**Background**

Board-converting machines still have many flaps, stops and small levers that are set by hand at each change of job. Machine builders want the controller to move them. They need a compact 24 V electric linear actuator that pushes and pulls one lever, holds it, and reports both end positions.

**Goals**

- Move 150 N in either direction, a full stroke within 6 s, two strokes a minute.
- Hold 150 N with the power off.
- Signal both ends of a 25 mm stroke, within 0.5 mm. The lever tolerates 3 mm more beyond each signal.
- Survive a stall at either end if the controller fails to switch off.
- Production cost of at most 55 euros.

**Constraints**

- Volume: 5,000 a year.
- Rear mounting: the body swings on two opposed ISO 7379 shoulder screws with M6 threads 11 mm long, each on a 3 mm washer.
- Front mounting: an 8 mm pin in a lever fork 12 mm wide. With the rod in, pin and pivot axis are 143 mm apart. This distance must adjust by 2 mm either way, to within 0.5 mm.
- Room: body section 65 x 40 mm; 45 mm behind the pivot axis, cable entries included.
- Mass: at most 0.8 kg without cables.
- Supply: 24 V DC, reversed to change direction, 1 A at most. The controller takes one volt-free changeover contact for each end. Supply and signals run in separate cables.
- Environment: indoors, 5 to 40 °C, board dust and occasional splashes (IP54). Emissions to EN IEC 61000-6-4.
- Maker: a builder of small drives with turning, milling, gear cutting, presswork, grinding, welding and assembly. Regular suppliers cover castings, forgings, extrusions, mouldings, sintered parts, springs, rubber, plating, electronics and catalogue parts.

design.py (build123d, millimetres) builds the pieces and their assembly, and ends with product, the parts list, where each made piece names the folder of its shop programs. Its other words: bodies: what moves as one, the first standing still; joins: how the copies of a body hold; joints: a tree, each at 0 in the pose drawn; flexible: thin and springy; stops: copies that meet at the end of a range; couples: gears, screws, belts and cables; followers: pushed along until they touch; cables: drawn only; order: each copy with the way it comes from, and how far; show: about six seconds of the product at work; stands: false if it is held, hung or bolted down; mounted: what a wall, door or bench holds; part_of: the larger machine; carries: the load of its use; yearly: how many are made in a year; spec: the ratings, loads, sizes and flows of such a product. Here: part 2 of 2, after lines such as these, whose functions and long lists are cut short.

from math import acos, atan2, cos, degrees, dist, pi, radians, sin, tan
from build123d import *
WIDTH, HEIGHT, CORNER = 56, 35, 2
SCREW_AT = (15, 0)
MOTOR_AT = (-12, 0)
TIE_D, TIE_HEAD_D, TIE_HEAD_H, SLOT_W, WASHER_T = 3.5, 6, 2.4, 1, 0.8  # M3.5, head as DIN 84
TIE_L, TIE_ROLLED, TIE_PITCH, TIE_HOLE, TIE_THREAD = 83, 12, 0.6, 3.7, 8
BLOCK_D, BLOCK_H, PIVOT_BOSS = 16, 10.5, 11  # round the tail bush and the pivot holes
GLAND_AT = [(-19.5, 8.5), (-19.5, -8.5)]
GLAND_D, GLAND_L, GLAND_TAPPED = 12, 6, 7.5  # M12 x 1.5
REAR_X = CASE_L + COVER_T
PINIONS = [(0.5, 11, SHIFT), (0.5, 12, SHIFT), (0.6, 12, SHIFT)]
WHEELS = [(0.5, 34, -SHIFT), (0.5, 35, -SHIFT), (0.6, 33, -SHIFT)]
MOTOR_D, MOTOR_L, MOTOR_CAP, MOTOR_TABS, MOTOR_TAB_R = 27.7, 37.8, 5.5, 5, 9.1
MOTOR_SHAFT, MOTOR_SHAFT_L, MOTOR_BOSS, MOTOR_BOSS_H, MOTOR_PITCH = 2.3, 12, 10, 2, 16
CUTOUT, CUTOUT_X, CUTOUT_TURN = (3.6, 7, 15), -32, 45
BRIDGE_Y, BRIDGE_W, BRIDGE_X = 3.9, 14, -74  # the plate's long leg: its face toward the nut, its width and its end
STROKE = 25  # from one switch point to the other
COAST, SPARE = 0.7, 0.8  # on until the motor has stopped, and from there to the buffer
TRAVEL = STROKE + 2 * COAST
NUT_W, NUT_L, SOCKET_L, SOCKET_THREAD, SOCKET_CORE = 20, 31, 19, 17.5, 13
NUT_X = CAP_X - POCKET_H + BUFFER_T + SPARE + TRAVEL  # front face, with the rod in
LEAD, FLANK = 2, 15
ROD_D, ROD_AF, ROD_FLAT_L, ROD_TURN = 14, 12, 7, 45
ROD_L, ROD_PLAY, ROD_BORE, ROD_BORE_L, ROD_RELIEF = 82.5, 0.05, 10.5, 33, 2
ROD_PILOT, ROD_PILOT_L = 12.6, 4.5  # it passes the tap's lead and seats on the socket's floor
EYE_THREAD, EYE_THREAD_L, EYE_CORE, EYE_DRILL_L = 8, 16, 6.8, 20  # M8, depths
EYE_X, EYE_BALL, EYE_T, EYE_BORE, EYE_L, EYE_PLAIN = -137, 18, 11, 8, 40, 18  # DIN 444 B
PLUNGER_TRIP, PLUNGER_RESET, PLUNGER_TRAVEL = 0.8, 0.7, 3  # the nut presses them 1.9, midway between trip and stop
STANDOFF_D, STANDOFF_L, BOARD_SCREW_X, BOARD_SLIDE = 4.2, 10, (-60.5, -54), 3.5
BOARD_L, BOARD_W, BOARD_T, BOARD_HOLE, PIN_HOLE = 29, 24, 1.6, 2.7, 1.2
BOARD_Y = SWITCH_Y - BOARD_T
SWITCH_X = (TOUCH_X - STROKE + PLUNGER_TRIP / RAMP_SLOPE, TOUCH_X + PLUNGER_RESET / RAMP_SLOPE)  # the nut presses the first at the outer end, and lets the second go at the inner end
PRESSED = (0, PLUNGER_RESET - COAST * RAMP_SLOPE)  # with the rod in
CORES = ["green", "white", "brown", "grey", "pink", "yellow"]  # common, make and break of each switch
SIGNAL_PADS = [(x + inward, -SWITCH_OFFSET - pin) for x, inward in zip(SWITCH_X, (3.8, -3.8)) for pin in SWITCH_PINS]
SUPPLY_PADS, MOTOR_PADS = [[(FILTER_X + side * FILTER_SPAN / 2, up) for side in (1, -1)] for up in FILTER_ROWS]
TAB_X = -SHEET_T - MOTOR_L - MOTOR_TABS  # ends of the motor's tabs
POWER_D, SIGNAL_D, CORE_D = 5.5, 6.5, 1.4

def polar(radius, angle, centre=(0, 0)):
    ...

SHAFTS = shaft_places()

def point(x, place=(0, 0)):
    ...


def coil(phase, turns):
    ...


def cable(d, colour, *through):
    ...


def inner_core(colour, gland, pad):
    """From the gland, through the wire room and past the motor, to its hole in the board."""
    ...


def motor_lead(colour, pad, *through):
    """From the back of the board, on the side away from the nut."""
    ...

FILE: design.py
def cutout_lead(side):
    """Where a lead leaves the thermal cut-out."""
    turn = radians(CUTOUT_TURN)
    return point(CUTOUT_X, polar(side * CUTOUT[1] / 4, turn + pi / 2, polar((MOTOR_D + CUTOUT[0]) / 2, turn, MOTOR_AT)))

def free_core(colour, middle, end):
    """From the end of the grey sheath to its stripped tip."""
    start, middle, end = SIGNAL_COIL[-1][0], Vector(*middle, 3), Vector(*end, 3)
    way = (end - middle).normalized()
    return [cable(CORE_D, colour, SIGNAL_COIL[-1], (middle, (end - start).normalized()), (end, way)), {**cable(CORE_D / 2, colour, (end, way), (end + 6 * way, way)), "finish": "copper"}]


def put(*copies, way=None, travel=40, **more):
    return {"put": list(copies), **({"from": way, "travel": travel} if way else {}), **more}


def thread(d, pitch, start, end, male=False, place=(0, 0)):
    return {"male": male, "d": d, "pitch": pitch, "from": [*place, start], "to": [*place, end]}


FRONT, REAR = [-1, 0, 0], [1, 0, 0]
RATIOS = [p[1] / w[1] for p, w in zip(PINIONS, WHEELS)]
MOTOR_DEGREES = 360 / LEAD / (RATIOS[0] * RATIOS[1] * RATIOS[2])  # a millimetre of stroke
SIGNAL_COIL = coil(150, 3.12)
CORE_ENDS = [((193, -1), (225, 10.5)), ((205, -11), (225, 8)), ((173, -38), (152, -53)), ((196, -11), (201, -28)), ((193, -5), (227, 6)), ((198, 7.5), (225, 14))]
MOTOR = {"bought": "small brushed DC motor 385, 24 V, 6000 rpm, stall 32 mNm at 0.9 A", "material": "steel"}
SWITCH = {"bought": "sealed changeover microswitch 13.3 x 5.4, long-stroke pin plunger for slide cams, trips at 0.8 of 3 mm, board pins, 1 A 24 V"}
BEARING = {"bought": "double-row angular-contact ball bearing 30/6-2RS, 6 x 17 x 9, C0 1.4 kN", "material": "bearing steel 100Cr6", "finish": "ground steel"}
BUSH = {"material": "filled pa6 with solid lubricant", "finish": "dark grey plastic"}
GLAND = {"material": "brass", "finish": "nickel-plated", "grams": 13, "threads": [thread(GLAND_D, 1.5, 0, -GLAND_L, True)]}
ZINC_STEEL = {"material": "steel", "finish": "zinc steel"}

product = {
    "name": "Compact 24 V linear actuator",
    "yearly": 5000,
    "part_of": "board-converting machine",
    "stands": False,
    "mounted": ["Gear case-1"],  # it swings on the machine's two shoulder screws
    "pieces": {
        "Gear case": {"folder": "gear_case", "material": "zinc", "finish": "zinc"},
        "Housing": {"folder": "housing", "material": "aluminium 6063-T6", "finish": "#ececee anodised"},
        "Housing gasket": {"folder": "housing_gasket", "material": "foam", "finish": "black rubber"},
        "Label": {"folder": "label", "material": "PET", "finish": "#ececee plastic"},
        "Front cap": {"folder": "front_cap", "material": "zinc", "finish": "zinc"},
        "Wiper": {"folder": "wiper", "material": "rubber NBR", "finish": "black rubber"},
        "Tie screw": {"folder": "tie_screw", "material": "cold-heading steel C10C", "finish": "zinc steel", "threads": [thread(TIE_D, TIE_PITCH, TIE_ROLLED - TIE_L, -TIE_L, True)]},
        "Cover gasket": {"folder": "cover_gasket", "material": "foam", "finish": "black rubber"},
        "Rear cover": {"folder": "rear_cover", "material": "aluminium 5052-H32", "finish": "aluminium"},
        "Carrier plate": {"folder": "carrier_plate", "material": "galvanised steel DX51D", "finish": "zinc steel"},
        "Motor pinion": {"folder": "motor_pinion", "material": "brass C360", "finish": "brass"},
        "First gear": {"folder": "first_gear", "material": "acetal (POM)", "finish": "white plastic"},
        "Second gear": {"folder": "second_gear", "material": "PA6-GF30", "finish": "dark grey plastic"},
        "Output gear": {"folder": "output_gear", "material": "brass C360", "finish": "brass"},
        "Buffer": {"folder": "buffer", "material": "rubber NBR", "finish": "black rubber"},
        "Lead screw": {"folder": "lead_screw", "material": "stainless steel 303", "finish": "stainless steel"},
        "Drive nut": {"folder": "drive_nut", "material": "phosphor bronze", "finish": "bronze", "threads": [thread(ROD_D, 1, 0, SOCKET_THREAD)]},
        "Push rod": {"folder": "push_rod", "material": "aluminium 6061-T6", "finish": "black anodised",
                     "threads": [thread(ROD_D, 1, ROD_L - SOCKET_L, ROD_L - ROD_PILOT_L, True), thread(EYE_THREAD, 1.25, 0, EYE_THREAD_L)]},
        "Switch board": {"folder": "switch_board", "material": "FR4", "finish": "green plastic"},
        "Motor": {**MOTOR, "finish": "zinc steel", "grams": 75, "threads": [thread(2.5, 0.45, 0, -3, place=(side * MOTOR_PITCH / 2, 0)) for side in (1, -1)]},
        "Motor shaft": {**MOTOR, "finish": "steel", "grams": 0.5},

        "Thermal cut-out": {"bought": "bimetal thermal motor protector with two leads, opens at 70 C, 24 V DC 3 A", "material": "pbt", "finish": "white plastic", "grams": 1.5},
        "Limit switch": {**SWITCH, "material": "pbt", "finish": "black plastic", "grams": 0.7},
        "Limit switch plunger": {**SWITCH, "material": "acetal (POM)", "finish": "white plastic", "grams": 0.04},
        "Limit switch terminals": {**SWITCH, "material": "brass", "finish": "silver-plated", "grams": 0.05},
        "Bearing outer ring": {**BEARING, "grams": 8},
        "Bearing inner ring": {**BEARING, "grams": 2},
        "Circlip": {"bought": "bore circlip DIN 472 17 x 1, groove 17.8 x 1.1", "material": "spring steel", "finish": "blackened spring steel", "grams": 0.6, "flexible": True},
        "Tail bush": {"bought": "plastic plain bush 8 x 10 x 8", **BUSH, "grams": 0.3},
        "Guide bush": {"bought": "plastic plain bush 14 x 16 x 20", **BUSH, "grams": 1.4},

        "Power gland": {"bought": "brass cable gland M12 x 1.5 with pressure screw and O-ring under the hexagon, cable 4 to 6 mm", **GLAND},
        "Signal gland": {"bought": "brass cable gland M12 x 1.5 with low cap nut and O-ring under the hexagon, cable 3 to 6.5 mm", **GLAND},
        "Eye bolt": {"bought": "swing eye bolt DIN 444 B M8x40", **ZINC_STEEL, "threads": [thread(EYE_THREAD, 1.25, EYE_PLAIN, EYE_L, True)]},
        "Tie seal": {"bought": "ORING 3.5x1"},
        "Tie washer": {"bought": "split spring washer DIN 127 B for M3.5", **ZINC_STEEL},
        "Lock nut": {"bought": "ISO4032 M8", "finish": "zinc steel"},
        "Gear nut": {"bought": "ISO4035 M5"},
        "Gear pin": {"bought": "hardened dowel pin 2.5 m6 x 24, steel, ISO 8734", "material": "hardened steel, 60 HRC", "finish": "ground steel", "grams": 0.9},
        "Cover screw": {"bought": "ISO7045 M3x8", "finish": "zinc steel"},
        "Plate screw": {"bought": "ISO4762 M3x8"},
        "Motor screw": {"bought": "ISO7045 M2.5x4"},
        "Standoff": {"bought": "STANDOFF M2.5x10"},
        "Board screw": {"bought": "ISO7045 M2.5x6"},
        "Port screw": {"bought": "ISO4762 M1.6x3", "finish": "zinc steel"},
    },
    "bodies": {
        "frame": ["Gear case-1"],
        "rotor": ["Motor shaft-1", "Motor pinion-1"],
        "first gear": ["First gear-1"],
        "second gear": ["Second gear-1"],
        "screw": ["Lead screw-1", "Bearing inner ring-1", "Output gear-1", "Gear nut-1"],
        "rod": ["Drive nut-1", "Buffer-2", "Push rod-1", "Lock nut-1", "Eye bolt-1"],
        "out plunger": ["Limit switch plunger-1"],
        "in plunger": ["Limit switch plunger-2"],
    },
    "joins": [
        ["Motor pinion-1", "Motor shaft-1", "press"],
        ["Guide bush-1", "Front cap-1", "press"],
        ["Tail bush-1", "Gear case-1", "press"],
        ["Wiper-1", "Front cap-1", "snap"],
        ["Circlip-1", "Gear case-1", "snap"],
        ["Bearing outer ring-1", "Gear case-1", "glue"],  # retaining compound takes up the play of the circlip
        ["Thermal cut-out-1", "Motor-1", "glue"],
        ["Buffer-1", "Front cap-1", "glue"],
        ["Buffer-2", "Drive nut-1", "glue"],
        ["Housing gasket-1", "Gear case-1", "glue"],
        ["Housing gasket-2", "Front cap-1", "glue"],
        ["Cover gasket-1", "Gear case-1", "glue"],
        ["Label-1", "Housing-1", "glue"],
        *[[f"Gear pin-{i}", "Gear case-1", "press"] for i in (1, 2)],
        *[[f"Standoff-{i}", "Carrier plate-1", "press"] for i in (1, 2)],
        *[[f"Limit switch terminals-{i}", "Switch board-1", "solder"] for i in (1, 2)],
        ["Push rod-1", "Drive nut-1", "glue"],
        ["Gear nut-1", "Lead screw-1", "glue"],
        ["Port screw-1", "Front cap-1", "glue"],
        *[[f"{gland} gland-1", "Gear case-1", "glue"] for gland in ("Power", "Signal")],
        *[[f"Motor screw-{i}", "Motor-1", "glue"] for i in (1, 2)],
        *[[f"{screw} screw-{i}", "Gear case-1", "glue"] for screw in ("Plate", "Cover") for i in (1, 2)],
        *[[f"Board screw-{i}", f"Standoff-{i}", "glue"] for i in (1, 2)],
    ],
    "joints": [
        {"name": "motor", "type": "hinge", "on": "frame", "moves": "rotor", "at": point(0, MOTOR_AT), "axis": FRONT, "range": [-SPARE * MOTOR_DEGREES, (TRAVEL + SPARE) * MOTOR_DEGREES]},
        *[{"name": body, "type": "hinge", "on": "frame", "moves": body, "at": point(BLOCK_H, place), "axis": REAR} for body, place in zip(("first gear", "second gear", "screw"), SHAFTS[1:])],
        {"name": "stroke", "type": "slide", "on": "frame", "moves": "rod", "at": point(NUT_X, SCREW_AT), "axis": FRONT, "range": [-SPARE, TRAVEL + SPARE]},
        *[{"name": body, "type": "slide", "on": "frame", "moves": body, "at": point(x, (BRIDGE_Y, 0)), "axis": [0, 1, 0], "range": [depth - PLUNGER_TRAVEL, depth]}
          for body, x, depth in zip(("out plunger", "in plunger"), SWITCH_X, PRESSED)],
    ],
    "couples": [
        {"follows": "first gear", "drive": "motor", "ratio": RATIOS[0], "between": ["First gear-1", "Motor pinion-1"]},
        {"follows": "second gear", "drive": "first gear", "ratio": -RATIOS[1], "between": ["Second gear-1", "First gear-1"]},
        {"follows": "screw", "drive": "second gear", "ratio": -RATIOS[2], "between": ["Output gear-1", "Second gear-1"]},
        {"follows": "stroke", "drive": "screw", "ratio": LEAD / 360, "between": ["Drive nut-1", "Lead screw-1"]},
    ],
    "followers": [{"joint": joint, "between": [f"Limit switch plunger-{i}", "Drive nut-1"], "toward": 1} for i, joint in ((1, "out plunger"), (2, "in plunger"))],
    "stops": [
        {"joint": "stroke", "at": -SPARE, "between": ["Buffer-2", "Gear case-1"]},
        {"joint": "stroke", "at": TRAVEL + SPARE, "between": ["Drive nut-1", "Buffer-1"]},
    ],
    "cables": [
        cable(POWER_D, "#1c1d24", (point(REAR_X - GLAND_L, GLAND_AT[0]), REAR), (point(REAR_X + 17, GLAND_AT[0]), REAR), *coil(90, 3)),
        cable(SIGNAL_D, "#8f9db0", (point(REAR_X - GLAND_L, GLAND_AT[1]), REAR), (point(REAR_X + 17, GLAND_AT[1]), REAR), *SIGNAL_COIL),
        *[part for colour, places in zip(CORES, CORE_ENDS) for part in free_core(colour, *places)],
        *[inner_core(colour, GLAND_AT[1], pad) for colour, pad in zip(CORES, SIGNAL_PADS)],
        *[inner_core(colour, GLAND_AT[0], pad) for colour, pad in zip(("black", "blue"), SUPPLY_PADS)],
        motor_lead("red", MOTOR_PADS[0], (point(TAB_X - 3, (BOARD_Y - 1, BOARD_W / 2 + 1.5)), (1, 1, 0)), (cutout_lead(1), REAR)),
        cable(CORE_D, "red", (cutout_lead(-1), FRONT), *[(point(TAB_X + 3.5, (MOTOR_AT[0] + y, MOTOR_TAB_R)), (0, -1, 0)) for y in (MOTOR_TAB_R, 0)]),
        motor_lead("blue", MOTOR_PADS[1], (point(TAB_X, (MOTOR_AT[0], -MOTOR_TAB_R)), REAR)),
    ],
    "order": [
        put("Gear case-1"),
        put("Gear pin-1", "Gear pin-2", "Tail bush-1", way=REAR),
        put("Bearing outer ring-1", "Bearing inner ring-1", way=FRONT),
        put("Circlip-1", way=FRONT),
        put("Housing gasket-1", way=FRONT),
        {"group": "drive", "steps": [
            put("Drive nut-1"),
            put("Buffer-2", way=REAR),
            put("Lead screw-1", way=REAR, travel=46, lead=LEAD, at=point(0, SCREW_AT)),
            put("Push rod-1", way=FRONT)]},
        put("@drive", way=FRONT, travel=45),
        *[put(copy, way=REAR) for copy in ("First gear-1", "Second gear-1", "Output gear-1", "Gear nut-1", "Cover gasket-1", "Rear cover-1")],
        put("Cover screw-1", "Cover screw-2", way=REAR),
        put("Signal gland-1", way=REAR),
        put("Power gland-1", way=REAR),  # the cores are now drawn through the open wire room
        {"group": "motor", "steps": [
            put("Carrier plate-1"),
            put("Standoff-1", "Standoff-2", way=[0, 1, 0]),
            put("Motor-1", "Motor shaft-1", path=[[-MOTOR_SHAFT_L - 0.3, 0, 0], [0, -40, 0]]),
            put("Motor screw-1", "Motor screw-2", way=REAR),
            put("Motor pinion-1", way=REAR)]},
        put("@motor", path=[[-25, 0, 0], [0, -40, 0]]),
        put("Plate screw-1", "Plate screw-2", way=FRONT, travel=110),
        put("Thermal cut-out-1", way=[0, 0, 1]),
        {"group": "switches", "steps": [
            put("Switch board-1"),
            *[put(f"Limit switch-{i}", f"Limit switch terminals-{i}", f"Limit switch plunger-{i}", way=[0, 1, 0]) for i in (1, 2)]]},
        put("@switches", path=[[-BOARD_SLIDE, 0, 0], [0, -40, 0]]),
        put("Board screw-1", "Board screw-2", way=[0, -1, 0]),  # the open unit is now wired, its outer switch set to the stroke and soldered, and run to both switch points
        put("Housing-1", way=FRONT, travel=115),
        {"group": "front", "steps": [
            put("Front cap-1"),
            put("Guide bush-1", way=REAR),
            put("Wiper-1", way=FRONT),
            put("Buffer-1", "Housing gasket-2", way=REAR)]},
        put("@front", way=FRONT, travel=45),
        put("Tie seal-1", "Tie seal-2", way=FRONT),
        put("Tie washer-1", "Tie washer-2", way=FRONT),
        put("Tie screw-1", "Tie screw-2", way=FRONT, travel=120),
        put("Port screw-1", way=FRONT),  # after the leak test
        {"group": "eye", "steps": [put("Eye bolt-1"), put("Lock nut-1", way=REAR)]},
        put("@eye", way=FRONT),
        put("Label-1", way=[0, 0, 1]),
    ],
    # The machine's controller reads the switches, and stops and reverses the motor
    "show": [{"move": {"motor": TRAVEL * MOTOR_DEGREES}, "seconds": 3, "steady": True}, {"move": {"motor": 0}, "seconds": 3, "steady": True}],
    "carries": [{"on": ["Eye bolt-1"], "newtons": 200, "way": REAR}],
    "spec": {
        "volts": 24, "watts": 9,
        "size": [None, WIDTH, HEIGHT],
        "mates": [["Gear case-1", "M6"]],
        "work": [{"drive": "motor", "by": "motor", "out": "stroke", "travel": STROKE, "newtons": 200, "rated": 12}],  # for 25% duty
        "loads": [{"on": "Eye bolt-1", "newtons": 200, "way": FRONT}],
    },
}
